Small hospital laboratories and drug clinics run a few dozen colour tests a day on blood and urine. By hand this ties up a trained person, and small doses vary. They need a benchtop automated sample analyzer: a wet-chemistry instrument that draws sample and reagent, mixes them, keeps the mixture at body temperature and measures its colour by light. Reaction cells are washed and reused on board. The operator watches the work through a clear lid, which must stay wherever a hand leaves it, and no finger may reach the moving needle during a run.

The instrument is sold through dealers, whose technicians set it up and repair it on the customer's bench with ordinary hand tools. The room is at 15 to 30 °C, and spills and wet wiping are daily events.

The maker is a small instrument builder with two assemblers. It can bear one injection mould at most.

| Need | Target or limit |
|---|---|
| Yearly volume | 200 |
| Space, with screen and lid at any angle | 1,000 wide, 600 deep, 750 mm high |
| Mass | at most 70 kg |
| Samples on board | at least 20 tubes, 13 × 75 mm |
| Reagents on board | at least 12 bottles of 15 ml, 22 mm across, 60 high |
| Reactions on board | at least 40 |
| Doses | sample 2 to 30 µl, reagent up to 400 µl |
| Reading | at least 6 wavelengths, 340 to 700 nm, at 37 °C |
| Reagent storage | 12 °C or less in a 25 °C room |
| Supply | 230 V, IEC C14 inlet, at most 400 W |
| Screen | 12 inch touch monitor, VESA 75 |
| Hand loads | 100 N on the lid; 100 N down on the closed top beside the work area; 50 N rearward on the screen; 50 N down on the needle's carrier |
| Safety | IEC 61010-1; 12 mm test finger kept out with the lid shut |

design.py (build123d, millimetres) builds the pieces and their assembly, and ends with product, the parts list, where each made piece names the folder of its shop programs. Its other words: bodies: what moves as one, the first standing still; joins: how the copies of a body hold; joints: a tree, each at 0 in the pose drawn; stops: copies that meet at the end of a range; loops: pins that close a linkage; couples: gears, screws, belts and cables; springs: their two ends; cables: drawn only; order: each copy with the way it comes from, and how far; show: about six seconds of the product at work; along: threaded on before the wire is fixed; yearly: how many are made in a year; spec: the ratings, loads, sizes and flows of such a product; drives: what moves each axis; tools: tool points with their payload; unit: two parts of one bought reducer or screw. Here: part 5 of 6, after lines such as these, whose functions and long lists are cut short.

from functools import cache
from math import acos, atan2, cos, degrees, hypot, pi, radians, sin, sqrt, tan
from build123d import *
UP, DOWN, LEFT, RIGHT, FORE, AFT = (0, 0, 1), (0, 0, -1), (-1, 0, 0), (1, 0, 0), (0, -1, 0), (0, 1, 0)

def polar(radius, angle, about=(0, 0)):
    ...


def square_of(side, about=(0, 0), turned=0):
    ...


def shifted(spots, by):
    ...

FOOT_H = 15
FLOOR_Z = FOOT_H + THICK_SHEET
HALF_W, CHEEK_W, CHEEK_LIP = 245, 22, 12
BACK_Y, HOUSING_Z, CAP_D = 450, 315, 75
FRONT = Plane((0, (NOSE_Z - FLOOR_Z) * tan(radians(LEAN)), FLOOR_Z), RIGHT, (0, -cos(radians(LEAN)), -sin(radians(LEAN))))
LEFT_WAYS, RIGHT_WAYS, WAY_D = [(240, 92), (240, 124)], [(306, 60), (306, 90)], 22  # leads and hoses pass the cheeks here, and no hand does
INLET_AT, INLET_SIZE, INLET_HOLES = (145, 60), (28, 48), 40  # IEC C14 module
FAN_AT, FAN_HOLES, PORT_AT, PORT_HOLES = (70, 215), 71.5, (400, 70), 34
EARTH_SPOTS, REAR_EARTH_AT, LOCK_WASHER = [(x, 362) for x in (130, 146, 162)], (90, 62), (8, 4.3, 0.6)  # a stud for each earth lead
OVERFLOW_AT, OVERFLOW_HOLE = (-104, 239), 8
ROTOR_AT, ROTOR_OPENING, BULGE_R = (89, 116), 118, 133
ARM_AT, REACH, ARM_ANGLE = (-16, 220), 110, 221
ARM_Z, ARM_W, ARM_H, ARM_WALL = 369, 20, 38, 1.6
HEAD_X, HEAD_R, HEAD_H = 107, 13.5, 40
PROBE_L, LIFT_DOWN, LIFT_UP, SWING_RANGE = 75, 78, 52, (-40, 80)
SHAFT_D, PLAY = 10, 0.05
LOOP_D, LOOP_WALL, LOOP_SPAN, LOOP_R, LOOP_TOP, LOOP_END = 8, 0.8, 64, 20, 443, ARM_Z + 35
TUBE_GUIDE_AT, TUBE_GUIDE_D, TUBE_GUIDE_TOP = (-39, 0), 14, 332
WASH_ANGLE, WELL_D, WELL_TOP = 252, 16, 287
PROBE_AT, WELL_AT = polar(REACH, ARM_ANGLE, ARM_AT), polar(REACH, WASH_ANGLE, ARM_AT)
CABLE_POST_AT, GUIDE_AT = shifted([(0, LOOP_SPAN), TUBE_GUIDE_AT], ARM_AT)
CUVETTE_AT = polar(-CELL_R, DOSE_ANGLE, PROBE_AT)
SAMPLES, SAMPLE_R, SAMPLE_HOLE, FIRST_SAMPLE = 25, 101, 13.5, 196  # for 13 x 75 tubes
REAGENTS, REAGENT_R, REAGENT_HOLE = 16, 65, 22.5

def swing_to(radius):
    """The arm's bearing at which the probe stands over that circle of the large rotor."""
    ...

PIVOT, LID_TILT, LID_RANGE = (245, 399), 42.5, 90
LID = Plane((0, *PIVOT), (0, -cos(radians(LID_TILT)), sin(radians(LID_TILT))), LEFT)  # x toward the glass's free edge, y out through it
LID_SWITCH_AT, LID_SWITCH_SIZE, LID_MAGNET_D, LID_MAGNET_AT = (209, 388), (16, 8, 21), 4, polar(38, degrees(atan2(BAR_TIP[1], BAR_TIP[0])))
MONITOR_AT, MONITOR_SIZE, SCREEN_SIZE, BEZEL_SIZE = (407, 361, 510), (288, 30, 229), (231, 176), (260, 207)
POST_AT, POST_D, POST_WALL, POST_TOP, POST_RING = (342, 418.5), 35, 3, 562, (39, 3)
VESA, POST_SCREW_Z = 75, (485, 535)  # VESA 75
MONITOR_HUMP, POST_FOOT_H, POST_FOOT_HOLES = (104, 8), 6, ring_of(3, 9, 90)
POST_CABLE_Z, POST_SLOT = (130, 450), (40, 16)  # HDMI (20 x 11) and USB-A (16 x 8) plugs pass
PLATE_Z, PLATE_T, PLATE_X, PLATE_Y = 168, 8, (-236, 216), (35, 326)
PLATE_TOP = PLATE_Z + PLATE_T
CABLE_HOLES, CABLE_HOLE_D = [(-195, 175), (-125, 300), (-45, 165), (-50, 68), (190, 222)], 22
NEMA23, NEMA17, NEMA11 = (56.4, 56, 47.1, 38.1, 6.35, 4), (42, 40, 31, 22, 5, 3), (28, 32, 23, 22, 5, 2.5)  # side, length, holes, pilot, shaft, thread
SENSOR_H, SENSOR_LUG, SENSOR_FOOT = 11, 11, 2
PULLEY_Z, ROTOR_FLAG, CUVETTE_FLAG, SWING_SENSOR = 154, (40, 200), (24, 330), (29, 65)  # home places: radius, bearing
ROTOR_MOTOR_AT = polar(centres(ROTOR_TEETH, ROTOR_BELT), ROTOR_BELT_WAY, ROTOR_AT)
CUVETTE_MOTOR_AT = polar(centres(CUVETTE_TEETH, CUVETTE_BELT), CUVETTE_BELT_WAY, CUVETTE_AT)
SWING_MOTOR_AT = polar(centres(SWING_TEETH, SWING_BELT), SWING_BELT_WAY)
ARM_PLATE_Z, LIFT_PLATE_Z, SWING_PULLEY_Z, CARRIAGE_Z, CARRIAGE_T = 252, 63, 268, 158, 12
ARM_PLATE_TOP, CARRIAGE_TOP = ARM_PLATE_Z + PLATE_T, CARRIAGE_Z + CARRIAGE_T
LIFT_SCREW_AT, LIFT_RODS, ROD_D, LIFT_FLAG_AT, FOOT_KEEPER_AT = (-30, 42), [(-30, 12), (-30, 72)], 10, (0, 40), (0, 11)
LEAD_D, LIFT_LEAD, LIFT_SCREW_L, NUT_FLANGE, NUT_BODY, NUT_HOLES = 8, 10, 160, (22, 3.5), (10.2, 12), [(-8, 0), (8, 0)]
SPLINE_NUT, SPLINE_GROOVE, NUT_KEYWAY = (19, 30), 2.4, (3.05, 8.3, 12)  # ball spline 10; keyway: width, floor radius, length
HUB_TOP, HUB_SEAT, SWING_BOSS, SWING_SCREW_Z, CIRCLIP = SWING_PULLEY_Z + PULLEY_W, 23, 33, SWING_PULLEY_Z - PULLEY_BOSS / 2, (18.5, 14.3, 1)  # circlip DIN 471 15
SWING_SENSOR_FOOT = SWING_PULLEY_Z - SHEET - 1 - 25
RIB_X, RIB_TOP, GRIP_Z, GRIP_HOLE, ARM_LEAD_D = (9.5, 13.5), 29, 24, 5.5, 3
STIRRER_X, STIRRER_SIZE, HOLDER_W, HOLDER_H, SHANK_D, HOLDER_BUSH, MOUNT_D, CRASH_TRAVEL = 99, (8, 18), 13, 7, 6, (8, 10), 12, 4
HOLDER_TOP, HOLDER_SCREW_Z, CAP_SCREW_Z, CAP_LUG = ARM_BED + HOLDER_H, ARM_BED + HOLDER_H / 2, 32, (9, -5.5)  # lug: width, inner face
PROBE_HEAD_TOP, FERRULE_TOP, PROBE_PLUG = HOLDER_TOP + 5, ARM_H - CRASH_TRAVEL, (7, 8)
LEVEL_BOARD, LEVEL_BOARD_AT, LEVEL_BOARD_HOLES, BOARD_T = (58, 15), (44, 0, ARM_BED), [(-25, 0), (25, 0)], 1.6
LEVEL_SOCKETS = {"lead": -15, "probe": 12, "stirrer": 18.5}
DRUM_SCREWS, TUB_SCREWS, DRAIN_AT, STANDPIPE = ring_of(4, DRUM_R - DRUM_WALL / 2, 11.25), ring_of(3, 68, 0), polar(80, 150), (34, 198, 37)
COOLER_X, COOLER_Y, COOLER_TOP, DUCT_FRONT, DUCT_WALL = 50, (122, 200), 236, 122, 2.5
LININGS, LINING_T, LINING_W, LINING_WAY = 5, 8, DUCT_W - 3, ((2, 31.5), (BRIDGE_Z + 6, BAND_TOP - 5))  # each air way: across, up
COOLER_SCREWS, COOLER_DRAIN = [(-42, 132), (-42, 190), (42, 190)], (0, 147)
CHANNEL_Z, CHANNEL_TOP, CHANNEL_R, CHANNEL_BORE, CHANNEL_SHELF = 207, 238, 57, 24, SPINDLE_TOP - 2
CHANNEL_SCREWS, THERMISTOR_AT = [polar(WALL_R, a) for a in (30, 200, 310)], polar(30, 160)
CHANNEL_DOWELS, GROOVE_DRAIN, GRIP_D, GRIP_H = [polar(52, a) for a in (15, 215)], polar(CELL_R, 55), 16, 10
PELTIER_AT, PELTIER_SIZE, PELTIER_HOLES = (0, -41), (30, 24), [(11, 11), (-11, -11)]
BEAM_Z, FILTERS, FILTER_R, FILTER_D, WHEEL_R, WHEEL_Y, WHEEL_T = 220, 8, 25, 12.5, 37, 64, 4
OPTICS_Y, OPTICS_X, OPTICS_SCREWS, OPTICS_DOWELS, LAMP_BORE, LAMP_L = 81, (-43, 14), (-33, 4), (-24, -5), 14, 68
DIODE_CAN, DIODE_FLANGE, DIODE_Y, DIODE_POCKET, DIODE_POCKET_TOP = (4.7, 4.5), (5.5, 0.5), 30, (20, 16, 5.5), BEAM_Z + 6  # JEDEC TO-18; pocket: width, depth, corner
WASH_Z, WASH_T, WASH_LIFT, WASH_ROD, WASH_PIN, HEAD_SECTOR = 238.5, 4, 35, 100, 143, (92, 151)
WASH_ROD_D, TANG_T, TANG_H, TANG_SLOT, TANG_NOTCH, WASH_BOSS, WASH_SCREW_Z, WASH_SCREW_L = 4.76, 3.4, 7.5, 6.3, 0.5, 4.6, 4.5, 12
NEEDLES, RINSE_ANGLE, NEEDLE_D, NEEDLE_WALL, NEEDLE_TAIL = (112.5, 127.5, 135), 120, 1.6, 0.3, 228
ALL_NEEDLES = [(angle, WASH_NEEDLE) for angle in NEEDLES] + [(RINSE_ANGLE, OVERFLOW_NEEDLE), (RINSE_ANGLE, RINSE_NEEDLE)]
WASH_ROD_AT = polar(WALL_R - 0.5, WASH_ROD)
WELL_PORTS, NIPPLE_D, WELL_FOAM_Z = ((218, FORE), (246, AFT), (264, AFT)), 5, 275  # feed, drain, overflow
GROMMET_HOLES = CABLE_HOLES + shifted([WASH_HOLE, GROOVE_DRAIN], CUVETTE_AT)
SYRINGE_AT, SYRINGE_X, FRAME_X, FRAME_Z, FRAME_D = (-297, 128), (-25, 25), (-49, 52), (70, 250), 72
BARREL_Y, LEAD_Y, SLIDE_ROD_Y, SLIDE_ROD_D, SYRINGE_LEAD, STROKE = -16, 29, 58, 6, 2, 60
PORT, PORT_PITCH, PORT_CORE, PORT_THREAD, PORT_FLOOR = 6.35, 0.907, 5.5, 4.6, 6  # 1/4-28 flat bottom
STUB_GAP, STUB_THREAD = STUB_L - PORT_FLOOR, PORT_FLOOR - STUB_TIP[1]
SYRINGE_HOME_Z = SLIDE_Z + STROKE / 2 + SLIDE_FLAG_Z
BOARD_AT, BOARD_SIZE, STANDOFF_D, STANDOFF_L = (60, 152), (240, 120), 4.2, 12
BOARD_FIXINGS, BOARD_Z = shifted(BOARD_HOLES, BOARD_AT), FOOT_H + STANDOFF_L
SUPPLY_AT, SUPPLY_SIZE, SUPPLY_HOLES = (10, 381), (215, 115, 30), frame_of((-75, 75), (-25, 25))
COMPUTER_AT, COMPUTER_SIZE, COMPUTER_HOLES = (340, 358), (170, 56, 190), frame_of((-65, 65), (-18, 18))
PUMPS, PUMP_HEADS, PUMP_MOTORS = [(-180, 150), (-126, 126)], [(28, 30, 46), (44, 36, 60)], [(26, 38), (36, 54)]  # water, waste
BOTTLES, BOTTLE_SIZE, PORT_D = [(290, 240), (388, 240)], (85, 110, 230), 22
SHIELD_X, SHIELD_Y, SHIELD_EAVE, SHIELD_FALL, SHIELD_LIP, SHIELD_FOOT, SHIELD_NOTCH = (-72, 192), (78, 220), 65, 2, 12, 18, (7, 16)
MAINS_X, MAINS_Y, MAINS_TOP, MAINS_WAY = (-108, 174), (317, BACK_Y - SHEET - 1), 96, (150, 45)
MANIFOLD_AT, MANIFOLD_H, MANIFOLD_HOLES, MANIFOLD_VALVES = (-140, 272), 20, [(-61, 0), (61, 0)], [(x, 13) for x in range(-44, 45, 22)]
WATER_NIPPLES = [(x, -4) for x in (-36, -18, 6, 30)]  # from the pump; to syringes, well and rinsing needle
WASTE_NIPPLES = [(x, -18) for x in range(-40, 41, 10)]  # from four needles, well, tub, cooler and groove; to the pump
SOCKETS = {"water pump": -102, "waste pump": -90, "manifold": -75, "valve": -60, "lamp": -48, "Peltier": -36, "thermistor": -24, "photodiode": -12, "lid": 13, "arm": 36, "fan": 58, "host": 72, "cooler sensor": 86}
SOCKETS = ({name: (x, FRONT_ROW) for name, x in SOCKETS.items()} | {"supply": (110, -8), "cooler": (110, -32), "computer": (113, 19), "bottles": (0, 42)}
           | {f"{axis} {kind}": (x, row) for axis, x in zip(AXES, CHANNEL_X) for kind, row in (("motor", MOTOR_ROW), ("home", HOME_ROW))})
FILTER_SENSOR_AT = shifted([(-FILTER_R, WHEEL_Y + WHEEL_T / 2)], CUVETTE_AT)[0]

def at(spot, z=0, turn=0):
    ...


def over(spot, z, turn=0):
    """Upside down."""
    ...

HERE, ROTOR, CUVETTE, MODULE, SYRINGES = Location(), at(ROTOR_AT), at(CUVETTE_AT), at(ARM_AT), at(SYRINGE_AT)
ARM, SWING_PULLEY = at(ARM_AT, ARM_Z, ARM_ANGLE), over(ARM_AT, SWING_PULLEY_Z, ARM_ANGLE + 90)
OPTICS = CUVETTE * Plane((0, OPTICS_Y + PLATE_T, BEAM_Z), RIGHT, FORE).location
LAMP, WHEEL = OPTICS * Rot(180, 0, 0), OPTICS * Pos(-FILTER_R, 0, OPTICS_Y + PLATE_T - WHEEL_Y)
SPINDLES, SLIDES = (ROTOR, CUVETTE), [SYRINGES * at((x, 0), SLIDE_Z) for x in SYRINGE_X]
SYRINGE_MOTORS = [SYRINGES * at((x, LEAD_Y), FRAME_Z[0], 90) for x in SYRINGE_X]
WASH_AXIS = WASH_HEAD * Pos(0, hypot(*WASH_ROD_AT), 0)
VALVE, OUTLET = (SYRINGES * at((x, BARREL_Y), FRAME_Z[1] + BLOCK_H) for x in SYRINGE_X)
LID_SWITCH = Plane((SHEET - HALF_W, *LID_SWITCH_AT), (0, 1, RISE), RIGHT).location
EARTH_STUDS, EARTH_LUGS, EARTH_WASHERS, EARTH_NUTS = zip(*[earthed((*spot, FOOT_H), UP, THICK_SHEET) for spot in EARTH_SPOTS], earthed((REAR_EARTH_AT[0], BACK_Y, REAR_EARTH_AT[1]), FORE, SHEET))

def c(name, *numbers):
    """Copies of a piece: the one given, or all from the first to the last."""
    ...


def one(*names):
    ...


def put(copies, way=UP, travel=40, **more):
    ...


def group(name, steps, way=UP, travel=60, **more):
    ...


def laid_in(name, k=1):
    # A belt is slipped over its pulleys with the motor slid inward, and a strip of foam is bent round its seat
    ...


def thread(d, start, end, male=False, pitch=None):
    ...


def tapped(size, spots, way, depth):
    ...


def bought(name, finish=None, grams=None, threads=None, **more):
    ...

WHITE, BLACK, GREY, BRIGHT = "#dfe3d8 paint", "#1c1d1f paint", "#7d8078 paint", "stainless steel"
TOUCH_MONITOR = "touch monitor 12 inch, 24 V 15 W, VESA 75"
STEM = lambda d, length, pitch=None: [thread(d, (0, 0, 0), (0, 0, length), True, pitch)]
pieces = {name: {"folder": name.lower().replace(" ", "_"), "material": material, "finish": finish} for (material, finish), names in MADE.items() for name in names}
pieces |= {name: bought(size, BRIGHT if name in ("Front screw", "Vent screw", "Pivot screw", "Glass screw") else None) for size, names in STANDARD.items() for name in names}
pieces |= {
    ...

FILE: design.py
    "Line fitting": bought("flangeless nut 1/4-28 with ferrule for 2 mm tube, PEEK and ETFE", "#c9b98f plastic", 1, STEM(PORT, -STUB_THREAD, PORT_PITCH)),
    "Gallery plug": bought("acrylic rod 2.5 x 6", "clear", material="acrylic"),
    **{f"{name} barrel": bought(f"glass syringe {size} microlitres, 60 stroke, 1/4-28", "clear", 14, STEM(PORT, STUB_THREAD, PORT_PITCH), material="glass") for name, size in (("Reagent", 1000), ("Sample", 100))},
    **{f"{name} plunger": bought(f"glass syringe {size} microlitres, 60 stroke, 1/4-28", BRIGHT, 4, tapped(3, [(0, 0, 0)], UP, 7.5)) for name, size in (("Reagent", 1000), ("Sample", 100))},
    "Sheet grommet": bought("push-in rubber grommet for a 22 mm hole in sheet", "black rubber", 1, material="rubber"), "Post ring": bought("rubber trim ring for a 35 mm tube", "black rubber", 1, material="rubber"),
    "Overflow grommet": bought("push-in rubber grommet for an 8 mm hole and a 5 mm hose", "black rubber", material="rubber"),
    "Post grommet": bought("split oblong rubber grommet for a 16 x 40 slot", "black rubber", 2, material="rubber"),
    "Plate grommet": bought("push-in rubber bush for a 22 mm hole", "black rubber", 1, material="rubber"), "Loop bush": bought("push-in rubber bush for a 6.4 mm hole", "black rubber", material="rubber"),
    "Post plug": bought("ribbed plug for tube 35 x 3", "#7d8078 plastic", 4, material="LDPE"),
    "Fan": bought("fan 80 x 25, 24 V 2 W", "black plastic", 80),
    "Mains inlet": bought("IEC C14 inlet with filter, two-pole switch and fuses 5 A", "black plastic", 110),
    "Data port": bought("flanged panel socket for network and USB, 22 mm", "black plastic", 14),
    "Disc spring": bought("disc spring DIN 2093 20 x 10.2 x 0.8", BRIGHT, 2, material="stainless spring steel 301"),
    "Pivot washer": bought("large washer ISO 7093 M6", BRIGHT, 3, material="stainless steel 304"),
    "Glass": bought("toughened glass 490 x 400 x 6, ground edges, four holes", "clear", 2940, material="glass"),
    "Guard tape": bought("clear double-sided acrylic foam bonding tape 6 x 2, 1.7 m", "clear", 20, material="foam"),
    "Glass grommet": bought("EPDM grommet 28 for point fittings", "black rubber", 1, material="rubber EPDM"),
    "Monitor": bought(TOUCH_MONITOR, "#85897f plastic", 2500, tapped(4, [(x, MONITOR_SIZE[1] + MONITOR_HUMP[1], z) for x, z in square_of(VESA)], FORE, 10)),
    "Screen": bought(TOUCH_MONITOR, "#222624 plastic", 600)}
pieces["Cable post"]["threads"] = [thread(12, (0, 0, ARM_PLATE_Z), (0, 0, ARM_PLATE_TOP - 2), True, 1)]
pieces["Tube guide"]["threads"] = [thread(8, (0, 0, ARM_PLATE_Z), (0, 0, ARM_PLATE_TOP + 4), True, 1)]
pieces["Arm plate"]["threads"] = [thread(d, (*spot, ARM_PLATE_TOP), (*spot, ARM_PLATE_Z), False, 1) for d, spot in ((12, (0, LOOP_SPAN)), (8, TUBE_GUIDE_AT))]
pieces["Lamp housing"]["threads"] = [thread(16, (0, 0, -PLATE_T), (0, 0, -2), True, 1)]
pieces["Optics bracket"]["threads"] = [thread(16, (0, 0, 0), (0, 0, PLATE_T), False, 1)]

bodies = {
    "frame": one("Base"),
    "lid": one("Glass") + c("Hinge bar", 1, 2) + c("Lid magnet", 1, 2) + c("Glass seat", 1, 4) + c("Glass grommet", 1, 8) + c("Glass cap", 1, 4) + c("Glass screw", 1, 4)
    + one("Guard tape", "Rear guard", "Front guard") + c("Side guard", 1, 2),
    "carriage": one("Carriage", "Carriage bush", "Lift nut", "Lift flag", "Foot bearing outer", "Keeper screw", "Cable loop", "Loop set screw") + c("Loop bush", 1, 2) + c("Lift nut screw", 1, 2),
    "arm": one("Arm shaft", "Foot bearing inner", "Shaft washer", "Shaft screw", "Arm base", "Arm set screw", "Bush mount", "Holder bush", "Lead grip", "Level board", "Arm cover", "Swivel bush", "Probe spring")
    + one("Head cap", "Head cap nut", "Head cap screw") + c("Level board screw", 1, 2) + c("Arm cover screw", 1, 2),
    "probe": one("Probe holder", "Probe", "Probe set screw", "Stirrer", "Stirrer set screw"),
    "swing hub": one("Swing hub", "Hub circlip", "Spline nut", "Swing pulley", "Swing vane", "Spline set screw") + c("Pulley set screw", 3) + c("Swing bearing inner", 1, 2),
    "swing motor": one("Swing motor shaft") + c("Motor pulley", 2) + c("Motor set screw", 3),
    "lift screw": one("Lift screw"),
    "rotor": one("Spindle", "Drive pin", "Rotor pulley", "Pulley set screw", "Flag pin", "Rotor hub", "Rotor disc", "Rotor drum", "Rotor tray", "Rotor thumb screw") + c("Spindle bearing inner", 1, 2)
    + one("Inner spacer", "Pot wall", "Pot sleeve", "Tube ring", "Lid hub", "Lid bearing inner") + c("Tube ring screw", 1, 4)
    + c("Tray spacer", 1, 4) + c("Tray screw", 1, 8) + c("Hub screw", 1, 3) + c("Drum screw", 1, 4) + c("Vial", 1, 2) + c("Reagent bottle", 1, 4),
    "rotor motor": one("Rotor motor shaft", "Rotor motor pulley", "Motor set screw"),
    "cuvette rotor": one("Cuvette pulley", "Cuvette ring", "Cuvette thumb screw") + [f"{name}-2" for name in ("Spindle", "Inner spacer", "Drive pin", "Pulley set screw", "Flag pin")] + c("Spindle bearing inner", 3, 4),
    "cuvette motor": one("Cuvette motor shaft", "Motor pulley") + c("Motor set screw", 2),
    "filter wheel": one("Filter motor shaft", "Filter wheel", "Wheel set screw") + c("Filter", 1, FILTERS),
    "wash head": one("Wash rod", "Wash head", "Drying block", "Wash guide pin", "Wash thumb screw", "Rinse needle", "Overflow needle") + c("Wash needle", 1, 3)}
DOSERS = ((1, "reagent"), (2, "sample"))
for k, name in DOSERS:
    bodies[f"{name} slide"] = (c("Syringe slide", k) + c("Slide bearing", k) + c("Syringe nut", k) + c("Syringe nut screw", 2 * k - 1, 2 * k) + c("Flag pin", k + 2) + c("Plunger screw", k) + one(f"{name.title()} plunger"))
    bodies[f"{name} screw"] = c("Syringe screw", k)


def joint(name, kind, on_body, moves, spot, axis=UP, **more):
    return {"name": name, "type": kind, "on": on_body, "moves": moves, "at": list(spot), "axis": list(axis), **more}


def world(place, *spot):
    return tuple((place * Pos(*spot)).position)


joints = [
    # Home is at +2, well under the shut lid, and the flag darkens the sensor from there up, so the lift knows which way to search.
    # The rest of its way up is by hand, with the lid open and the drivers off, to lift the covers and rotors out under the needle.
    joint("lift", "slide", "frame", "carriage", (*ARM_AT, CARRIAGE_TOP), range=[-LIFT_DOWN, LIFT_UP]),
    joint("swing", "hinge", "carriage", "arm", (*ARM_AT, CARRIAGE_TOP), range=list(SWING_RANGE)),
    joint("probe crash", "slide", "arm", "probe", (*PROBE_AT, ARM_Z), range=[0, CRASH_TRAVEL]),
    joint("swing hub", "hinge", "frame", "swing hub", (*ARM_AT, ARM_PLATE_Z)),
    joint("swing motor", "hinge", "frame", "swing motor", world(MODULE, *SWING_MOTOR_AT, ARM_PLATE_Z)),
    joint("lift screw", "hinge", "frame", "lift screw", world(MODULE, *LIFT_SCREW_AT, LIFT_PLATE_Z)),
    joint("rotor", "hinge", "frame", "rotor", (*ROTOR_AT, PLATE_TOP)),
    joint("rotor motor", "hinge", "frame", "rotor motor", (*ROTOR_MOTOR_AT, PLATE_TOP)),
    joint("cuvette rotor", "hinge", "frame", "cuvette rotor", (*CUVETTE_AT, PLATE_TOP), after={"wash head": WASH_LIFT}),
    joint("cuvette motor", "hinge", "frame", "cuvette motor", (*CUVETTE_MOTOR_AT, PLATE_TOP)),
    joint("filter wheel", "hinge", "frame", "filter wheel", world(WHEEL, 0, 0, 0), AFT),
    joint("wash head", "slide", "frame", "wash head", world(CUVETTE, *WASH_ROD_AT, PLATE_Z), range=[0, WASH_LIFT]),
    *[joint(f"{name} syringe", "slide", "frame", f"{name} slide", world(SLIDES[k - 1], 0, LEAD_Y, 0), range=[-STROKE / 2, STROKE / 2]) for k, name in DOSERS],
    *[joint(f"{name} screw", "hinge", "frame", f"{name} screw", world(SYRINGE_MOTORS[k - 1], 0, 0, 0)) for k, name in DOSERS],
    joint("lid", "hinge", "frame", "lid", (0, *PIVOT), RIGHT, range=[0, LID_RANGE], holds_by=["Friction washer-1", "Hinge bar-1"])]


def joined(how, *pairs):
    """Each pair is a copy or a list of copies, and the copy or the list that they are joined to."""
    listed = lambda copies: [copies] if isinstance(copies, str) else copies
    return [[a, listed(others)[k % len(listed(others))], how] for copies, others in pairs for k, a in enumerate(listed(copies))]


LEFT_CHEEK_NUTS, RIGHT_CHEEK_NUTS = (c("Cheek nut", *base) + c("Cheek nut", *rear) + c("Cheek nut", *front) for base, rear, front in (((1, 3), (7, 9), (13, 14)), ((4, 6), (10, 12), (15, 18))))
# Set screws, the pivot screws and the screws of all that turns or slides are set in thread locker
joins = [
    *joined("press", (c("Standoff", 1, 6) + c("Base nut", 1, 24) + c("Earth stud", 1, 3) + one("Overflow grommet"), "Base-1"), (LEFT_CHEEK_NUTS, "Left cheek-1"), (RIGHT_CHEEK_NUTS, "Right cheek-1"), (c("Frame nut", 1, 4), "Syringe frame-1"),
            (one("Hatch nut") + c("Vent nut", 1, 3), "Front panel-1"), (c("Hatch stud", 1, 2), "Hatch-1"), (c("Inlet nut", 1, 2) + c("Door nut", 1, 2) + c("Earth stud", 4), "Rear panel-1"),
            (c("Inlet nut", 3, 4), "Right cover-1"), (c("VESA nut", 1, 2), "VESA plate-1")),
    *joined("press", (c("Drive pin", 1, 2), c("Spindle", 1, 2)), (c("Flag pin", 1, 4), one("Rotor pulley", "Cuvette pulley") + c("Syringe slide", 1, 2)),
            (c("Spindle bearing inner", 1, 2), "Spindle-1"), (c("Spindle bearing inner", 3, 4), "Spindle-2"), (c("Swing bearing inner", 1, 2), "Swing hub-1"), ("Lid bearing inner-1", "Lid hub-1"),
            (one("Foot bearing outer", "Lift flag"), "Carriage-1"), (one("Bush mount", "Lead grip"), "Arm base-1"), ("Holder bush-1", "Bush mount-1"), (c("Loop bush", 1, 2), "Cable loop-1"),
            (c("Plate grommet", 1, 7) + c("Channel dowel", 1, 2) + c("Optics dowel", 1, 2), "Mechanism plate-1"), (c("Swing stop", 1, 2), "Arm plate-1"), (c("Slide bearing", 1, 2), c("Syringe slide", 1, 2)),
            ("Lift buffer-1", "Lift rod-1"), (c("Cover pin", 1, 3), "Heating channel-1"), ("Wash guide pin-1", "Wash head-1"), ("Drying block-1", "Wash needle-3"), ("Well collar-1", "Wash well-1"),
            (c("Stop pin", 1, 2), c("Pivot stud", 1, 2)), (c("Post grommet", 1, 2) + one("Post plug", "Post ring"), "Monitor post-1"),
            (c("Sheet grommet", 1, 2), "Left cheek-1"), (c("Sheet grommet", 3, 4), "Right cheek-1"), ("Sheet grommet-5", "Mains cover-1")),
    *joined("glue", (one("Tub collar", "Tub jacket", "Tub pad"), "Tub-1"), ("Channel jacket-1", "Heating channel-1"), (one("Cell lens", "Photodiode", "Groove nipple") + c("Beam stop", 1, 2), "Heating channel-1"), ("Lamp lens-1", "Lamp housing-1"),
            (c("Filter", 1, FILTERS), "Filter wheel-1"), (c("Wash needle", 1, 3) + one("Rinse needle", "Overflow needle"), "Wash head-1"), (c("Magnet", 1, 2), one("Duct", "Rotor lid")), ("Swivel bush-1", "Arm cover-1"),
            (one("Shaft collar") + c("Deck stud", 1, 3), "Deck-1"), ("Head cap nut-1", "Head cap-1"), (c("Lid magnet", 1, 2), c("Hinge bar", 1, 2)), ("Swing vane-1", "Swing pulley-1"),
            (one("Lid bearing outer", "Lid liner"), "Rotor lid-1"), (c("Duct lining", 1, LININGS), "Duct-1"),
            ("Carriage bush-1", "Carriage-1"), ("Spline nut-1", "Swing hub-1"), (c("Well nipple", 1, 3), "Wash well-1"), (c("Gallery plug", 1, 2), "Valve block-1")),
    *joined("glue", (c("Side guard", 1, 2), "Rear guard-1"), (c("Side guard", 1, 2), "Front guard-1")),  # solvent cement
    *joined("glue", (one("Glass", "Rear guard", "Front guard") + c("Side guard", 1, 2), "Guard tape-1")),  # the tape's own adhesive, over a silane primer
    *joined("weld", (c("Glass seat", 1, 2), "Hinge bar-1"), (c("Glass seat", 3, 4), "Hinge bar-2")),  # TIG
    # The duct also sits on two pins, and the rotor lid lies over its tongue
    *joined("rests", (one("Water bottle", "Waste bottle"), "Base-1"), (c("Vial", 1, 2), "Tube ring-1"), (c("Reagent bottle", 1, 4), "Rotor tray-1"),
            ("Cuvette cover-1", "Heating channel-1"), ("Duct-1", "Cooler-1"), ("Lid hub-1", "Rotor thumb screw-1")),
    *joined("magnet", ("Magnet-1", "Magnet-2"))]


def bearing_pair(name, k):
    return c(f"{name} outer", k) + c(f"{name} inner", k)


def housing_steps(k):
    """One rotor's bearings in their housing, onto the mechanism plate."""
    return [*group(f"housing {k}", [put(c("Bearing housing", k)), put(bearing_pair("Spindle bearing", 2 * k), DOWN), put(c("Bearing spacer", k), DOWN), put(c("Inner spacer", k), DOWN),
                                    put(bearing_pair("Spindle bearing", 2 * k - 1), DOWN)]),
            put(c("Housing screw", 3 * k - 2, 3 * k))]


def spindle_steps(k):
    """The spindle is pressed in against a sleeve that backs the lower inner ring through the plate's bore; the inner spacer backs the upper one."""
    return group(f"spindle {k}", [put(c("Spindle", k)), put(c("Drive pin", k))], UP, 120)


def syringe_steps(k):
    return [*group(f"slide {k}", [put(c("Syringe slide", k)), put(c("Slide bearing", k)), put(c("Flag pin", k + 2), FORE, 15), put(c("Slide rod", k), UP, 180)], AFT, 100),
            put(c("Rod screw", k), DOWN, 15), put(c("Rod screw", k + 2), UP, 15),
            put(c("Syringe motor", k) + c("Syringe screw", k) + c("Syringe nut", k), DOWN, 120),
            put(c("Syringe motor screw", 2 * k - 1, 2 * k), UP, 12), put(c("Syringe nut screw", 2 * k - 1, 2 * k), UP, 25)]


def earth_steps(way, *numbers):
    # The sheet is masked bare round each stud
    return [put(c(name, *numbers), way, 14) for name in ("Earth lug", "Earth washer", "Earth nut")]


def cheek_steps(name, nuts, grommets, outward):
    return [put(name), put(nuts[:3], UP, 8), put(nuts[3:6], FORE, 8), put(nuts[6:8], -FRONT.z_dir, 8), put(grommets, outward, 8)]


def way_of(place, *direction):
    return tuple(Vector(world(place, *direction)) - place.position)


OUTWARD, GLASS_UP = tuple(FRONT.z_dir), tuple(LID.y_dir)
arm_module = [
    put(one("Lift motor", "Lift screw", "Lift nut")), put("Lift plate", UP, 170), put(c("Motor screw", 9, 12)), put(c("Lift rod", 1, 2)), put(c("Module screw", 6, 7), DOWN), put("Lift buffer", UP, 190),
    *group("carriage", [put("Carriage"), put("Carriage bush"), put(bearing_pair("Foot bearing", 1)), put("Keeper screw"), put("Lift flag")], UP, 110),
    put(c("Lift nut screw", 1, 2)),
    *group("swing drive", [
        put("Arm plate"), put(c("Swing stop", 1, 2)),
        *group("swing spindle", [put(c("Bearing housing", 3)), put(bearing_pair("Swing bearing", 1)), put(bearing_pair("Swing bearing", 2)), put("Swing spacer"),
                                 put("Swing hub"), put("Hub circlip", DOWN, 8)], DOWN),
        put(c("Housing screw", 7, 9), DOWN), put("Lift sensor", DOWN), put(c("Sensor screw", 4), DOWN), put("Swing sensor", DOWN), put("Sensor nut", UP, 8),
        *group("swing pulley", [put("Swing pulley"), put("Swing vane", DOWN, 12)]),
        put(one("Swing motor", "Swing motor shaft"), DOWN), put(c("Motor screw", 5, 8)), put(c("Motor pulley", 2)), put(c("Motor set screw", 3), RIGHT, 8), laid_in("Swing belt"), put("Cable post")], UP, 170),
    put(c("Module screw", 4, 5)), put(one("Arm shaft", "Spline nut"), UP, 130), put("Spline set screw", way_of(ARM, 1, 0, 0), 12),
    put(c("Pulley set screw", 3), way_of(SWING_PULLEY, 1, 0, 0), 8), put("Shaft washer", DOWN), put("Shaft screw", DOWN)]
mechanism = [
    put("Mechanism plate"), put(c("Plate grommet", 1, 7), UP, 12), put(c("Channel dowel", 1, 2) + c("Optics dowel", 1, 2), UP, 12), *housing_steps(1), *housing_steps(2), *spindle_steps(2),
    put(c("Home sensor", 1, 2), DOWN), put(c("Sensor screw", 1, 2), DOWN),
    put(one("Wash actuator", "Wash rod"), DOWN, 90), put(c("Small motor screw", 5, 6)), put(c("Home sensor", 3)), put(c("Sensor screw", 3)),
    put(one("Rotor motor", "Rotor motor shaft")), put(c("Rotor motor screw", 1, 4), DOWN), put(one("Cuvette motor", "Cuvette motor shaft")), put(c("Motor screw", 1, 4), DOWN),
    put(c("Channel spacer", 1, 3)),
    *group("channel", [put("Heating channel"), put(c("Beam stop", 1), FORE, 15), put(c("Beam stop", 2), AFT, 12), put("Photodiode", FORE, 15), put("Cell lens", AFT, 12),
                       put(c("Cover pin", 1, 3)), put("Groove nipple", DOWN, 10), put("Thermistor", DOWN), put("Peltier set", DOWN), put(c("Peltier screw", 1, 2), DOWN), laid_in("Channel jacket")], UP, 80),
    put(c("Channel screw", 1, 3), DOWN, 55),
    *group("optics", [put("Optics bracket"), put(one("Filter motor", "Filter motor shaft"), AFT), put(c("Small motor screw", 1, 4), FORE),
                      *group("lamp", [put("Lamp housing"), put("Lamp lens", AFT, 55), put("Lamp", AFT), put("Lamp thumb screw", UP, 15)], AFT),
                      *group("wheel", [put("Filter wheel"), put(c("Filter", 1, FILTERS), FORE, 10)], FORE, 20), put("Wheel set screw", UP, 8)], UP, 90),
    put(c("Optics screw", 1, 2), DOWN),
    *group("well", [put("Wash well"), put(c("Well nipple", 1), FORE, 10), put(c("Well nipple", 2, 3), AFT, 10)], UP, 90),
    put(c("Arm post", 1, 3)), put(c("Post screw", 1, 3) + one("Well screw"), DOWN), put("Cooler"), put(c("Cooler screw", 1, 3), DOWN), put(c("Duct pin", 1, 2)),
    put(c("Pillar", 1, 4), DOWN), put(c("Pillar screw", 1, 4)), put(c("Tub spacer", 1, 3)),
    *group("tub", [put("Tub"), laid_in("Tub collar"), laid_in("Tub jacket"), put("Tub pad", DOWN, 12)], UP, 90), put(c("Tub washer", 1, 3)), put(c("Tub screw", 1, 3)), put("Drain nipple"), *spindle_steps(1),
    *group("rotor pulley", [put("Rotor pulley"), put(c("Flag pin", 1))], DOWN), put(c("Pulley set screw", 1), RIGHT, 8),
    *group("cuvette pulley", [put("Cuvette pulley"), put(c("Flag pin", 2))], DOWN), put(c("Pulley set screw", 2), RIGHT, 8),
    put(one("Rotor motor pulley", "Motor pulley"), DOWN), put(c("Motor set screw", 1, 2), RIGHT, 8), laid_in("Rotor belt"), laid_in("Cuvette belt"),
    *group("arm module", arm_module, UP, 270), put(c("Module screw", 1, 3)), put("Deck spacer")]
on_deck = [
    put("Cuvette ring", UP, 60), put("Cuvette thumb screw"),
    *group("wash head", [put("Wash head"), put("Wash guide pin", DOWN), put(c("Wash needle", 1, 3) + one("Overflow needle"), UP, 35), put("Rinse needle", UP, 35), put("Drying block", DOWN, 12)], UP, 90),
    put("Wash thumb screw", path=[list(way_of(WASH_AXIS, 0, -WASH_SCREW_L - 1, 0)), [0, 0, 60]]), put("Cuvette cover", UP, 70),
    *group("rotor", [put("Rotor tray"), put(c("Tray spacer", 1, 4)), put(c("Tray screw", 5, 8), DOWN), put("Tube ring", DOWN), put(c("Tube ring screw", 1, 4)), put(one("Pot wall", "Pot sleeve")),
                     *group("rotor top", [put("Rotor disc"), put("Rotor drum"), put(c("Drum screw", 1, 4), DOWN), put("Rotor hub", DOWN), put(c("Hub screw", 1, 3))]), put(c("Tray screw", 1, 4))], UP, 100),
    put("Rotor thumb screw"), put(c("Reagent bottle", 1, 4), UP, 80), put(c("Vial", 1, 2), UP, 80),
    *group("duct", [put("Duct"), put(c("Magnet", 1), FORE, 10), *[put(c("Duct lining", k + 1), DOWN, 70) for k in range(LININGS)]], UP, 80),
    *group("rotor lid", [put("Rotor lid"), put(c("Magnet", 2), AFT, 10),
                         *group("lid liner", [put("Lid liner"), put("Lid hub", DOWN, 30), put(bearing_pair("Lid bearing", 1), UP, 10)], DOWN, 10)], UP, 50)]
syringe_unit = [
    put("Syringe frame"), put(c("Frame nut", 1, 2), LEFT, 8), put(c("Frame nut", 3, 4), DOWN, 8), put(c("Home sensor", 4, 5), AFT, 80), put(c("Syringe sensor screw", 1, 2), AFT, 15), *syringe_steps(1), *syringe_steps(2),
    *group("valve block", [put("Valve block"), put(c("Gallery plug", 1), LEFT, 10), put(c("Gallery plug", 2), RIGHT, 10), put("Valve"), put("Line fitting"),
                           put(one("Reagent barrel", "Reagent plunger"), DOWN), put(one("Sample barrel", "Sample plunger"), DOWN)], UP, 140),
    put(c("Block screw", 1, 2)), put(c("Plunger screw", 1, 2), DOWN, 20)]
# Clinch nuts, standoffs and studs are pressed in before their sheets are coated
order = [
    put("Base"), put(c("Standoff", 1, 6) + c("Earth stud", 1, 3) + c("Base nut", 9, 16), DOWN, 14), put(c("Base nut", 1, 8), UP, 8), put(c("Base nut", 17, 20), RIGHT, 8), put(c("Base nut", 21, 24), LEFT, 8),
    put(c("Foot", 1, 8), DOWN, 10), put("Overflow grommet", UP, 10), *earth_steps(UP, 1, 3), put("Main board"), put(c("Board screw", 1, 6)),
    put(one("Power supply", "Computer")), put(c("Unit screw", 1, 8), DOWN, 10), put(one("Water pump", "Waste pump", "Manifold")), put(c("Pump screw", 1, 6)),
    put("Drip shield", UP, 60), *group("mains cover", [put("Mains cover"), put(c("Sheet grommet", 5), FORE, 8)], UP, 90), put(c("Shield screw", 1, 8)),
    *group("post", [put("Post foot"), put("Monitor post", UP, 50), put("Post foot screw", FORE, 15), put(c("Post grommet", 1), RIGHT, 10)]),
    *group("mechanism", mechanism, UP, 200), put(c("Base screw", 1, 7), DOWN, 14),

    *group("left cheek", [*cheek_steps("Left cheek", LEFT_CHEEK_NUTS, c("Sheet grommet", 1, 2), LEFT), put("Lid switch", path=[[0, 0, -25], [40, 0, 0]]), put("Switch screw", LEFT)], LEFT, 60),
    put(c("Earth washer", 5, 7), DOWN, 10), put(c("Cheek screw", 1, 3), DOWN, 10),
    *group("syringe unit", syringe_unit, UP, 80), put(c("Frame screw", 1, 2), RIGHT, 10),
    *group("right cheek", [*cheek_steps("Right cheek", RIGHT_CHEEK_NUTS, c("Sheet grommet", 3, 4), RIGHT), put(RIGHT_CHEEK_NUTS[8:], LEFT, 8)], UP, 320),
    put(c("Earth washer", 8, 10), DOWN, 10), put(c("Cheek screw", 4, 6), DOWN, 10),
    put("Post stay", UP, 290), put(c("Stay screw", 1, 2), RIGHT, 10),
    *group("deck", [put("Deck"), put(c("Deck stud", 1, 3), DOWN, 10), put(c("Deck post", 1, 3), DOWN, 15)], UP, 260), put("Tube guide"), put(c("Deck screw", 1, 3), DOWN, 20), put("Shaft collar", UP, 110), put("Well collar", UP, 20), *on_deck,
    *group("arm", [put("Arm base"), *group("mount", [put("Bush mount"), put("Holder bush")]), put("Lead grip", way_of(ARM, 1, 0, 0), 8), put("Level board"), put(c("Level board screw", 1, 2)),
                   *group("holder", [put("Probe holder"), put("Stirrer"), put("Stirrer set screw", way_of(ARM, 0, -1, 0), 8)]), put("Probe", UP, 100), put("Probe set screw", way_of(ARM, 0, -1, 0), 8), put("Probe spring")], UP, 30),
    put("Arm set screw", way_of(ARM, -1, 0, 0), 8), *group("arm cover", [put("Arm cover"), put("Swivel bush")]), put(c("Arm cover screw", 1, 2), way_of(ARM, 0, -1, 0), 10),
    *group("head cap", [put("Head cap"), put("Head cap nut", way_of(ARM, 0, 1, 0), 4)], UP, 20), put("Head cap screw", way_of(ARM, 0, -1, 0), 10),
    *group("loop", [put("Cable loop"), put(c("Loop bush", 1, 2), DOWN, 12)], UP, 200), put("Loop set screw", AFT, 10),
    *group("front", [put("Front panel"), put(one("Hatch nut") + c("Vent nut", 1, 3), -FRONT.z_dir, 8), put(c("Vent screw", 1, 3), OUTWARD, 10),
                     *group("hatch", [put("Hatch"), put(c("Hatch stud", 1, 2), OUTWARD, 10)], path=[list(FRONT.y_dir * 10), list(FRONT.z_dir * 20)]), put(c("Front screw", 5), OUTWARD)], FORE, 60),
    put(c("Front screw", 1, 4), OUTWARD, 12),
    *group("rear", [put("Rear panel"), put(c("Inlet nut", 1, 2) + c("Door nut", 1, 2), FORE, 8), put(c("Earth stud", 4), AFT, 14), *earth_steps(FORE, 4), put("Fan", FORE), put(c("Fan screw", 1, 4), AFT), put(c("Fan nut", 1, 4), FORE, 10),
                    put("Mains inlet", AFT, 50), put(c("Inlet screw", 1, 2), AFT)], AFT, 60), put(c("Rear screw", 1, 6), AFT), put("Lamp door", AFT), put(c("Door screw", 1, 2), AFT),
    put("Left cover", LEFT, 120), *group("right cover", [put("Right cover"), put(c("Inlet nut", 3, 4), FORE, 8)], UP, 560),
    put("Post ring", UP, 260), put(c("Post grommet", 2), RIGHT, 10), put("Post plug"), put("Data port", AFT), put(c("Inlet screw", 3, 4), AFT),
    put(c("Cover screw", 1, 2), LEFT), put(c("Cover screw", 3, 4), RIGHT),
    *[step for k, inward in ((1, RIGHT), (2, LEFT)) for step in (
        *group(f"stud {k}", [put(c("Pivot stud", k)), put(c("Stop pin", k), inward, 15)], inward, 40), put(c("Stud screw", 4 * k - 3, 4 * k), -Vector(inward), 15), put(c("Friction washer", 2 * k - 1), inward, 10),
        *group(f"hinge bar {k}", [put(c("Hinge bar", k)), put(c("Glass seat", 2 * k - 1, 2 * k), GLASS_UP), put(c("Lid magnet", k), inward, 8)], inward, 15), put(c("Friction washer", 2 * k), inward, 10),
        *[put(c(name, k), inward, 15) for name in ("Pressure washer", "Disc spring", "Pivot washer", "Pivot screw")])],
    put(c("Glass grommet", 1, 4), GLASS_UP),
    # The side lengths of the tape keep their liners until the guards straddle the pane.
    *group("glass", [put("Glass"), put("Guard tape", -LID.y_dir, 15), *group("guards", [put("Rear guard"), put(c("Side guard", 1), LEFT, 15), put(c("Side guard", 2), RIGHT, 15)], -LID.y_dir, 20),
                     put("Front guard", (2 * LID.x_dir - LID.y_dir).normalized(), 30)], GLASS_UP, 160),
    put(c("Glass grommet", 5, 8), GLASS_UP), put(c("Glass cap", 1, 4), GLASS_UP), put(c("Glass screw", 1, 4), -LID.y_dir, 15),
    put(one("Water bottle", "Waste bottle"), FORE, 150), put(one("Left cap", "Right cap"), FORE, 90), put(c("Cap thumb screw", 1, 2), LEFT), put(c("Cap thumb screw", 3, 4), RIGHT),
    *group("monitor", [put("VESA plate"), put(c("VESA nut", 1, 2), FORE, 8), put(one("Monitor", "Screen"), FORE), put(c("Monitor screw", 1, 4), AFT)], FORE, 30), put(c("VESA plate screw", 1, 2), AFT, 50)]


def lead(d, finish, *points):
    """A cable or hose through these points, which lie on the frame unless they name a body."""
    return {"d": d, "finish": finish, "through": [[p[0], *map(list, p[1:])] if isinstance(p[0], str) else ["frame", list(p)] for p in points]}


def twin(d, apart, *points):
    """The red and the black lead of one load, side by side."""
    moved = lambda p, by: (p[0], tuple(Vector(p[1]) + by)) if isinstance(p[0], str) else tuple(Vector(p) + by)
    return [lead(d, finish, *[moved(p, Vector(apart) * side * d / 2) for p in points]) for finish, side in (("#a82420 plastic", 1), (WIRE, -1))]


def socket(name):
    """From a socket of the main board up, and out at the drip shield's rear."""
    (x, y), top = shifted([SOCKETS[name]], BOARD_AT)[0], BOARD_Z + BOARD_T
    return [(x, y, top), (x, y, top + 11), (x, y + 12, top + 23), *[(x, y_on, top + 24) for y_on in range(round(y) + 40, 205, 40)], (x, SHIELD_Y[1] + 12, top + 22)]


def up_through(hole):
    return [(*hole, PLATE_Z - 22), (*hole, PLATE_Z + PLATE_T / 2)]


def nipple(about, spot, z):
    """From the mouth of an upright nipple."""
    return [(about[0] + spot[0], about[1] + spot[1], z + rise) for rise in (0, 14)]


def stator_socket(place, size):
    return [world(place, size[0] / 2 + out, 0, 4 - size[1]) for out in (18, 4)]


def sensor_tail(place):
    return [world(place, SENSOR_LUG + out, 0, z) for out, z in ((14, 6), (3, 1))]


def needle_hose(start, k):
    """From the manifold up through the channel's slot to a needle's tail. Its bight under the plate gives 120 more than the raised head takes, enough to lift the head off and lay it aside."""
    (angle, (_, radius, _)), hole, x = ALL_NEEDLES[k], polar(5, 72 * k, GROMMET_HOLES[-2]), -165 + 2.5 * k
    tail = world(CUVETTE, *polar(radius, angle))[:2]
    bight = [(x, y, z) for y, z in ((222, 84), (160, 84), (108, 86), (88, 106), (106, 126), (138, 130))]
    return lead(2.3, HOSE, *start, *bight, *up_through(hole), (*tail, CHANNEL_Z - 4), (*tail, CHANNEL_Z + 6), ("wash head", (*tail, NEEDLE_TAIL), UP))


def over_shield(name):
    """From a socket round the drip shield's rear lip, and forward over its roof."""
    x = max(socket(name)[0][0], 12)
    return [*socket(name), (x, SHIELD_Y[1] + 22, 74), (x, SHIELD_Y[1] + 2, 96)]


def monitor_lead(d, finish, aside, rise):
    """From the computer through the post to the monitor. It is laid out of the post's open top until stay, cover and ring are on; then its plug is turned out through the upper slot."""
    (x, y), (low, high), out = POST_AT, (z + rise for z in POST_CABLE_Z), POST_D / 2
    in_post = [(x - 3, y + aside, z) for z in (low + 24, 220, 360, high - 24)]
    return lead(d, finish, (388, COMPUTER_BACK, low + rise), (384, 410, low + rise / 2), *[(x + out + u, y, low) for u in (8, -4)], *in_post, *[(x + out + u, y, high) for u in (-4, 8)],
                (384, 412, high - 8), (392 + 2 * rise, MONITOR_AT[1] + MONITOR_SIZE[1], 438))


def through_cheek(x, way, aside=(0, 0)):
    """Outward through a grommet."""
    return [(x * (HALF_W + out), way[0] + aside[0], way[1] + aside[1]) for out in (-14, -1, 10)]


WIRE, SCREENED, EARTH, HOSE, PTFE = "#2b2c2e plastic", "#8d9094 plastic", "#9fb52b plastic", "#dcd8c8 plastic", "#cfd6cc plastic"
SUPPLY_LUG, INLET_LUG, BOND_LUG, REAR_LUG = (world(place, 0, 11, 0.8) for place in EARTH_LUGS)
BOTTLE_CAPS = [(x, y - 20, FLOOR_Z + BOTTLE_SIZE[2] + 22) for x, y in BOTTLES]
WEST_HOLE, LAMP_HOLE, MIDDLE_HOLE, FRONT_HOLE, EAST_HOLE = CABLE_HOLES
WESTWARD = [(-54, 231, 51), (-84, 229, 52), (-130, 226, 86)]
TO_WEST_HOLE, TO_LAMP_HOLE = WESTWARD + [(-185, 200, 112), *up_through(WEST_HOLE)], WESTWARD + [(-128, 280, 122), *up_through(LAMP_HOLE)]
TO_SYRINGES = WESTWARD + [(-200, 234, 92), *through_cheek(-1, LEFT_WAYS[0])]
TO_REAR_EDGE = [(28, 300, 104), (28, PLATE_Y[1] + 10, 150), (28, PLATE_Y[1] + 10, 185)]
OVER_SHIELD = [(-4, 190, 100), (-30, 175, 118)]
TO_RIGHT_WAY, TERMINALS = [(186, 266, 54), (208, 292, 58)], SUPPLY_AT[0] + SUPPLY_SIZE[0] / 2
COMPUTER_FRONT, COMPUTER_BACK = (COMPUTER_AT[1] + side * COMPUTER_SIZE[1] / 2 for side in (-1, 1))
INLET_BACK, MANIFOLD_TOP = BACK_Y - 45, FLOOR_Z + MANIFOLD_H + 9
WATER, WASTE = ([nipple(MANIFOLD_AT, spot, MANIFOLD_TOP) for spot in row] for row in (WATER_NIPPLES, WASTE_NIPPLES))
PUMP_IN, PUMP_OUT = ([nipple(spot, (x, 0), FLOOR_Z + head[2] + 9)[::-1] for spot, head in zip(PUMPS, PUMP_HEADS)] for x in (-7, 7))
LOOP_WAY = [("carriage", world(MODULE, 0, y, z)) for y, z in (
    *[(LOOP_SPAN, z) for z in (CARRIAGE_Z - 12, CARRIAGE_Z + 10, 250, 340, LOOP_TOP - 2 * LOOP_R)],
    *[polar(LOOP_R, a, (LOOP_SPAN - LOOP_R, LOOP_TOP - LOOP_R)) for a in range(0, 91, 15)], (LOOP_SPAN / 2, LOOP_TOP), *[polar(LOOP_R, a, (LOOP_R, LOOP_TOP - LOOP_R)) for a in range(90, 181, 15)],
    (0, LOOP_END + 8), (0, LOOP_END - 1))]
BOARD_TOP, ARM_SOCKETS = LEVEL_BOARD_AT[2] + BOARD_T, {name: LEVEL_BOARD_AT[0] + x for name, x in LEVEL_SOCKETS.items()}

# Rails: 100 to 240 V, 4 A, from the fused and switched inlet to the supply, all under the mains cover. Inlet, supply and rear panel each have an earth lead to a stud
#   of their own in the base, and serrated washers bond the cheeks. 24 V, 16 A, from the supply to the main board, fused there at 12 A. 12 V, 3 A, for the lamp,
#   and 5 V, 1 A, for logic and sensors, from converters on the main board.
# Branch fuses on the main board: computer with monitor 3 A, cooler 4 A, pumps 2 A, valves 1 A, fans with the swing's sensor 1 A, the arm's 24 V 1 A and its 5 V 0.5 A.
# Main board: a TMC2226 (2 A) for each of the eight steppers (0.4 to 1 A), with the axis's "motor" and "home" sockets side by side. An H-bridge lets the Peltier set
#   heat or cool. MOSFETs switch the cooler's element (3 A), lamp, probe heater, stirrer, two pumps and six valves; all fans run always, the cooler's from its sensor socket.
# Stopping: the lid switch answers only to the magnet in the shut lid's bar. It gates the step lines of the arm's and rotors' drivers, which go on holding, as heating
#   and cooling go on. The inlet's switch cuts all. No axis has a brake or an encoder: steps are counted from the home sensors, the lift's first.
#   Shut, the glass and its four guards close the well all round, and no gap passes a finger.
cables = [
    *[lead(2.5, finish, (INLET_AT[0] + x, INLET_BACK, INLET_AT[1] + 8), (INLET_AT[0] + x, INLET_BACK - 10, INLET_AT[1] + 7), (INLET_AT[0] + x - 2, y, 52), (TERMINALS + 12, y, 38), (TERMINALS, y, 36))
      for finish, x, y in (("#6b4226 plastic", 7, 383), ("#2456a6 plastic", -7, 373))],
    lead(2.5, EARTH, (INLET_AT[0], INLET_BACK, INLET_AT[1] - 10), (INLET_AT[0], INLET_BACK - 9, INLET_AT[1] - 13), (INLET_LUG[0], 388, 33), (INLET_LUG[0], 382, 23), INLET_LUG),
    lead(2.5, EARTH, SUPPLY_LUG, (SUPPLY_LUG[0] + 2, 384, 22), (TERMINALS + 11, 394, 32), (TERMINALS, 396, 36)),
    lead(2.5, EARTH, BOND_LUG, (BOND_LUG[0] + 2, 384, 25), (163, 392, 56), (146, 392, 82), (110, 412, 86), (REAR_EARTH_AT[0] + 2, BACK_Y - 12, REAR_EARTH_AT[1] + 21), REAR_LUG),
    lead(6, WIRE, *socket("supply"), (156, 280, 47), *[(MAINS_WAY[0], MAINS_Y[0] + y, MAINS_WAY[1]) for y in (-12, 2)], (144, 335, 42), (131, 342, 38), (TERMINALS, 342, 36)),
    *[lead(4, finish, *socket(name), *TO_RIGHT_WAY, *through_cheek(1, RIGHT_WAYS[0], (0, dz)), (x - 8, 308, 62 + dz), (x, 318, 64 + dz), (x, COMPUTER_FRONT, 64 + dz))
      for name, finish, x, dz in (("computer", WIRE, 282, -4), ("host", SCREENED, 298, 1))],
    lead(4, SCREENED, (PORT_AT[0], COMPUTER_BACK, PORT_AT[1]), (PORT_AT[0] + 8, 407, PORT_AT[1] - 6), (PORT_AT[0], BACK_Y - 22, PORT_AT[1])),
    monitor_lead(6, WIRE, 0, 0), monitor_lead(4, SCREENED, -6, -10), monitor_lead(3.5, WIRE, 6, 10),  # HDMI, USB for the touch screen, 24 V
    *twin(1.5, RIGHT, *socket("fan"), (114, 296, 104), (105, 410, 165), (FAN_AT[0] + 30, BACK_Y - 15, FAN_AT[1] - 40)),
    lead(4, WIRE, *socket("rotor motor"), (170, 296, 104), (181, PLATE_Y[1] + 12, 160), (181, PLATE_Y[1] + 8, 210), *stator_socket(over(ROTOR_MOTOR_AT, PLATE_TOP, 90), NEMA23)),
    lead(2.5, WIRE, *over_shield("rotor home"), (70, 160, 104), (14, 100, 135), *sensor_tail(over(polar(*ROTOR_FLAG, ROTOR_AT), PLATE_Z, ROTOR_FLAG[1]))),
    *[lead(d, WIRE, *socket(name), (186, 238, 86), *up_through(EAST_HOLE), (178, 228, 192), (152, 240, z), (ROTOR_AT[0] + COOLER_X, 246, z)) for name, d, z in (("cooler", 4, 196), ("cooler sensor", 2.5, 206))],
    lead(4, WIRE, *socket("swing motor"), (70, 270, 70), *TO_REAR_EDGE, (4, 362, 208), *stator_socket(MODULE * at(SWING_MOTOR_AT, ARM_PLATE_Z, 90), NEMA17)),
    *[lead(2.5, WIRE, *socket(name), (70, 270, 70), *TO_REAR_EDGE, (30, 312, 206), (22, 276, 222), *end) for name, end in (
        ("swing home", [world(MODULE, 18, 28, 228), world(MODULE, *polar(*SWING_SENSOR), SWING_SENSOR_FOOT)]), ("lift home", sensor_tail(MODULE * over(LIFT_FLAG_AT, ARM_PLATE_Z))))],
    lead(4, WIRE, *socket("lift motor"), (70, 256, 34), *stator_socket(MODULE * at(LIFT_SCREW_AT, LIFT_PLATE_Z), NEMA17)),
    # The arm's lead is a bundle of loose, fine-stranded cores, free to twist along the whole cable loop.
    lead(ARM_LEAD_D, SCREENED, *socket("arm"), (90, 270, 80), (72, 286, 140), (52, 288, 150), ("frame", (40, 288, 120), DOWN), (*LOOP_WAY[0], UP), *LOOP_WAY[1:],
         *[("arm", world(ARM, x, 0, z)) for x, z in ((2.8, GRIP_Z + 3), (RIB_X[0] - 1.5, GRIP_Z), (RIB_X[0] + 1, GRIP_Z), (RIB_X[1] + 1, GRIP_Z), (RIB_X[1] + 4, GRIP_Z), (ARM_SOCKETS["lead"] - 3.5, GRIP_Z - 3), (ARM_SOCKETS["lead"], BOARD_TOP))]),
    *twin(1, way_of(ARM, 0, 1, 0), *[("arm", world(ARM, x, 0, z)) for x, z in ((ARM_SOCKETS["stirrer"], BOARD_TOP), (66, 24), (80, 31))], ("probe", world(ARM, STIRRER_X - STIRRER_SIZE[0] / 2, 0, 27))),
    lead(2.5, WIRE, *[("arm", world(ARM, x, y, z)) for x, y, z in ((ARM_SOCKETS["probe"], 0, BOARD_TOP), (60, 3, 24), (76, 6, 29))],
         *[("probe", world(ARM, x, PROBE_PLUG[1] - 2, (HOLDER_TOP + PROBE_HEAD_TOP) / 2)) for x in (STIRRER_X - 2, REACH - PROBE_PLUG[0] / 2)]),
    lead(4, WIRE, *socket("cuvette rotor motor"), *TO_WEST_HOLE, (-200, 170, 198), *stator_socket(over(CUVETTE_MOTOR_AT, PLATE_TOP, 90), NEMA17)),
    lead(2.5, WIRE, *over_shield("cuvette rotor home"), *OVER_SHIELD, (-56, 100, 142), *sensor_tail(over(polar(*CUVETTE_FLAG, CUVETTE_AT), PLATE_Z, CUVETTE_FLAG[1]))),
    lead(4, WIRE, *socket("wash head motor"), *WESTWARD, (-152, 208, 122), *stator_socket(CUVETTE * at(WASH_ROD_AT, PLATE_Z, WASH_ROD), NEMA11)),
    lead(2.5, WIRE, *socket("wash head home"), *WESTWARD, (-156, 204, 122), *stator_socket(CUVETTE * at(WASH_ROD_AT, PLATE_Z + 2, WASH_ROD), NEMA11)),
    lead(4, WIRE, *socket("filter wheel motor"), *TO_LAMP_HOLE, (-140, 290, 215), (-150, 262, 250), (-147, 240, 260), *stator_socket(OPTICS * at((-FILTER_R, 0), 0, 90), NEMA11)),
    lead(2.5, WIRE, *socket("filter wheel home"), *TO_WEST_HOLE, (-186, 182, 186), (-168, 189, 182), (FILTER_SENSOR_AT[0] - 3, FILTER_SENSOR_AT[1] + SENSOR_LUG, PLATE_TOP + 1.5)),
    *twin(2, RIGHT, *socket("lamp"), *TO_LAMP_HOLE, (-122, 298, 205), world(LAMP, 0, 0, LAMP_L + 14), world(LAMP, 0, 0, LAMP_L + 4)),
    lead(2.5, WIRE, *socket("thermistor"), *TO_WEST_HOLE, (-184, 160, 186), (-160, 130, 188), world(CUVETTE, *THERMISTOR_AT, CHANNEL_Z - 5)),
    *[core for below in (5, 20) for core in twin(1.5, (0.7, 0.7, 0), *over_shield("Peltier"), *OVER_SHIELD, (-46, 90, 125), *up_through(FRONT_HOLE), (-62, 59, 190), (-88, 58, CHANNEL_Z - below - 2),
                                                 world(CUVETTE, PELTIER_AT[0] + PELTIER_SIZE[0] / 2, PELTIER_AT[1] - 10, CHANNEL_Z - below))],
    lead(2, SCREENED, *over_shield("photodiode"), *OVER_SHIELD, *up_through(MIDDLE_HOLE), (-56, 160, 188), (-92, 138, 194),
         *[world(CUVETTE, x, y, z) for x, y, z in ((10, 16, 203), (2, 18, 214), (0, 23, BEAM_Z), (0, DIODE_Y - DIODE_FLANGE[1], BEAM_Z))]),
    lead(2.5, WIRE, *socket("lid"), *TO_WEST_HOLE, (-205, 180, 205), (-232, 200, 262), (-234, LID_SWITCH_AT[0], 340), *[world(LID_SWITCH, 0, -LID_SWITCH_SIZE[1] / 2 - out, 9) for out in (12, 0)]),
    *[lead(4, WIRE, *socket(f"{name} syringe motor"), *TO_SYRINGES, (place.position.X - 2, 230, 70), *stator_socket(place, NEMA17)) for (_, name), place in zip(DOSERS, SYRINGE_MOTORS)],
    *[lead(2.5, WIRE, *socket(f"{name} syringe home"), *TO_SYRINGES, world(SYRINGES, x, 98, 120), *[world(SYRINGES, x - SENSOR_LUG - side, y, SYRINGE_HOME_Z) for side, y in ((8, 70), (9, 18), (3, 1.5))])
      for (_, name), x in zip(DOSERS, SYRINGE_X)],
    lead(2.5, WIRE, *socket("valve"), *TO_SYRINGES, *[world(SYRINGES, *spot) for spot in ((20, 104, 130), (0, 86, 250), (-18, 40, 295))], world(VALVE, 0, 8.5, 24)),
    *[core for name, (x, y), head, (d, length) in zip(("water pump", "waste pump"), PUMPS, PUMP_HEADS, PUMP_MOTORS)
      for core in twin(1.5, RIGHT, *socket(name), *WESTWARD[:2], (x + 14, 222, 44), (x, y + head[1] / 2 + length, FLOOR_Z + d / 2 + 5))],
    lead(4, WIRE, *socket("manifold"), WESTWARD[0], (-74, 240, 54), (-77, 272, 58), (MANIFOLD_AT[0] + MANIFOLD_VALVES[-1][0] + 9.5, MANIFOLD_AT[1] + MANIFOLD_VALVES[-1][1], 60)),
    # Water goes from its bottle through the pump to the manifold, and on to the syringes' valve, the wash well and the rinsing needle.
    # Waste is drawn from four needles, the well, the tub, the cooler and the channel's groove, and pumped to its bottle. The well's overflow falls out through the base.
    # Hoses are 5 x 3 on the 4 mm nipples and 2.3 x 1.3 on the needles. The PTFE line runs from the valve block's outlet to the probe's ferrule.
    *[lead(5, HOSE, (x, y, dip), (x, y, top - 20), (x, y, top), (x, y + 4, 286), (x - 4, y + 44, 296), (x - 10, 308, 250), (278, 307, 125), *through_cheek(1, RIGHT_WAYS[1], (0, dz))[::-1], (200, 284, 98 + dz), (150, 205, 112 + dz),
           (40, 192, 112 + dz), (-70, 184, 114 + dz), (end[0][0] + 14, end[0][1] + 18, end[0][2] + 18), *end) for (x, y, top), dip, dz, end in zip(BOTTLE_CAPS, (FLOOR_Z + 4, 225), (-3, 3), (PUMP_IN[0], PUMP_OUT[1]))],
    *[core for x, y, top in BOTTLE_CAPS for core in twin(1.2, RIGHT, *socket("bottles"), *TO_RIGHT_WAY, *through_cheek(1, RIGHT_WAYS[0], (0, 5)), (280, 311, 110), (x - 4, 311, 180), (x + 8, 312, 250), (x + 12, y + 44, 290), (x + 12, y + 4, 282), (x + 12, y, top))],
    lead(5, HOSE, *PUMP_OUT[0][::-1], (-174, 185, 104), (-176, 245, 92), *WATER[0][::-1]),
    lead(5, HOSE, *WASTE[-1], (-102, 228, 96), (-110, 176, 112), (-124, 140, 118), *PUMP_IN[1]),
    lead(5, HOSE, *WATER[1], (-190, 256, 112), *through_cheek(-1, LEFT_WAYS[1], (0, -3)), world(SYRINGES, 0, 112, 160), *[world(VALVE, 0, y, z) for y, z in ((104, -10), (46, 7), (15, 6))]),
    *[lead(5, HOSE, *start, (-100, 215, 104), (-62, 178, 124), *up_through(MIDDLE_HOLE), *way, tuple(Vector(*WELL_AT, z) + Vector(facing) * 32), tuple(Vector(*WELL_AT, z) + Vector(facing) * 18))
      for start, way, (z, facing) in zip((WATER[2], WASTE[4]), ([(-42, 150, 188), (-33, 104, 188), (-35, 76, 192), (-44, 68, 207)], [(-46, 166, 220)]), WELL_PORTS)],
    lead(5, HOSE, *[(*OVERFLOW_AT, z) for z in (FOOT_H - 6, FLOOR_Z + 3, 56)], (-92, 210, 100), (-58, 182, 124), *up_through(polar(5, 90, MIDDLE_HOLE)), (-46, 172, 230),
         *[(WELL_AT[0], WELL_AT[1] + y, WELL_PORTS[2][0] - drop) for y, drop in ((34, 3), (18, 0))]),
    *[needle_hose(start, k) for k, start in enumerate(WASTE[:4] + WATER[3:])],
    lead(5, HOSE, *WASTE[5], (-96, 210, 98), (-20, 170, 112), world(ROTOR, *DRAIN_AT, PLATE_TOP - 40), world(ROTOR, *DRAIN_AT, PLATE_TOP - 20)),
    lead(5, HOSE, *WASTE[6], (-92, 206, 92), (-20, 188, 98), (60, 212, 102), *[world(ROTOR, *COOLER_DRAIN, PLATE_TOP - z) for z in (42, 20)]),
    lead(5, HOSE, *WASTE[7], (-100, 200, 106), *up_through(GROMMET_HOLES[-1]), world(CUVETTE, *GROOVE_DRAIN, CHANNEL_Z - 10)),
    lead(2, PTFE, *[world(OUTLET, 0, y, z) for y, z in ((0, -PORT_FLOOR), (0, 4), (0, 12), (0.5, 16), (18, 33), (86, 6))], world(SYRINGES, 28, 110, 160), *through_cheek(-1, LEFT_WAYS[1], (0, 4))[::-1],
         (-170, 285, 130), *up_through(LAMP_HOLE), (-108, 285, 198), (-80, 240, 226), (GUIDE_AT[0] - 8, GUIDE_AT[1] + 3, 238), *[(*GUIDE_AT, z) for z in (ARM_PLATE_Z - 3, ARM_PLATE_Z + 3, 290, TUBE_GUIDE_TOP, 372)],
         ("arm", world(ARM, 62, -14, 72)), ("arm", world(ARM, 88, -5, 82)), ("probe", world(ARM, REACH, 0, HEAD_H + 6), DOWN), ("probe", world(ARM, REACH, 0, FERRULE_TOP), DOWN))]
TO_REAGENT, TO_SAMPLE, TO_WELL = (angle - ARM_ANGLE for angle in (swing_to(REAGENT_R), swing_to(SAMPLE_R), WASH_ANGLE))
# The rotor's turn that brings a reagent bottle, and a sample cup, under the probe
REAGENT_TURN, SAMPLE_TURN = (degrees(atan2(y - ROTOR_AT[1], x - ROTOR_AT[0])) % 360 - place for (x, y), place in (
    (polar(REACH, swing_to(REAGENT_R), ARM_AT), 6 * 360 / REAGENTS), (polar(REACH, swing_to(SAMPLE_R), ARM_AT), FIRST_SAMPLE)))

product = {
    "name": "Benchtop automated sample analyzer",
    "yearly": 200,
    "pieces": pieces, "bodies": bodies, "joins": joins, "joints": joints, "order": order, "cables": cables,

    # The ball spline turns the arm at any height, without play.
    "loops": [{"between": ["arm", "swing hub"], "type": "slot", "along": list(UP), "at": list(world(ARM, 0, SHAFT_D / 2 - 0.5, HUB_TOP - SPLINE_NUT[1] / 2 - ARM_Z)), "axis": list(way_of(ARM, 0, 1, 0))}],
    "couples": [
        {"follows": "swing motor", "drive": "swing hub", "between": ["Motor pulley-2", "Swing pulley-1"], "belt": "Swing belt-1"},
        {"follows": "rotor motor", "drive": "rotor", "between": ["Rotor motor pulley-1", "Rotor pulley-1"], "belt": "Rotor belt-1"},
        {"follows": "cuvette motor", "drive": "cuvette rotor", "between": ["Motor pulley-1", "Cuvette pulley-1"], "belt": "Cuvette belt-1"},
        {"follows": "lift screw", "drive": "lift", "ratio": -360 / LIFT_LEAD, "between": ["Lift screw-1", "Lift nut-1"], "unit": True},
        *[{"follows": f"{name} screw", "drive": f"{name} syringe", "ratio": -360 / SYRINGE_LEAD, "between": c("Syringe screw", k) + c("Syringe nut", k), "unit": True} for k, name in DOSERS]],
    "stops": [{"joint": "lid", "at": angle, "between": ["Hinge bar-1", "Stop pin-1"]} for angle in (0, LID_RANGE)]
    + [{"joint": "probe crash", "at": 0, "between": ["Probe holder-1", "Arm base-1"]}, {"joint": "probe crash", "at": CRASH_TRAVEL, "between": ["Probe-1", "Head cap-1"]}],
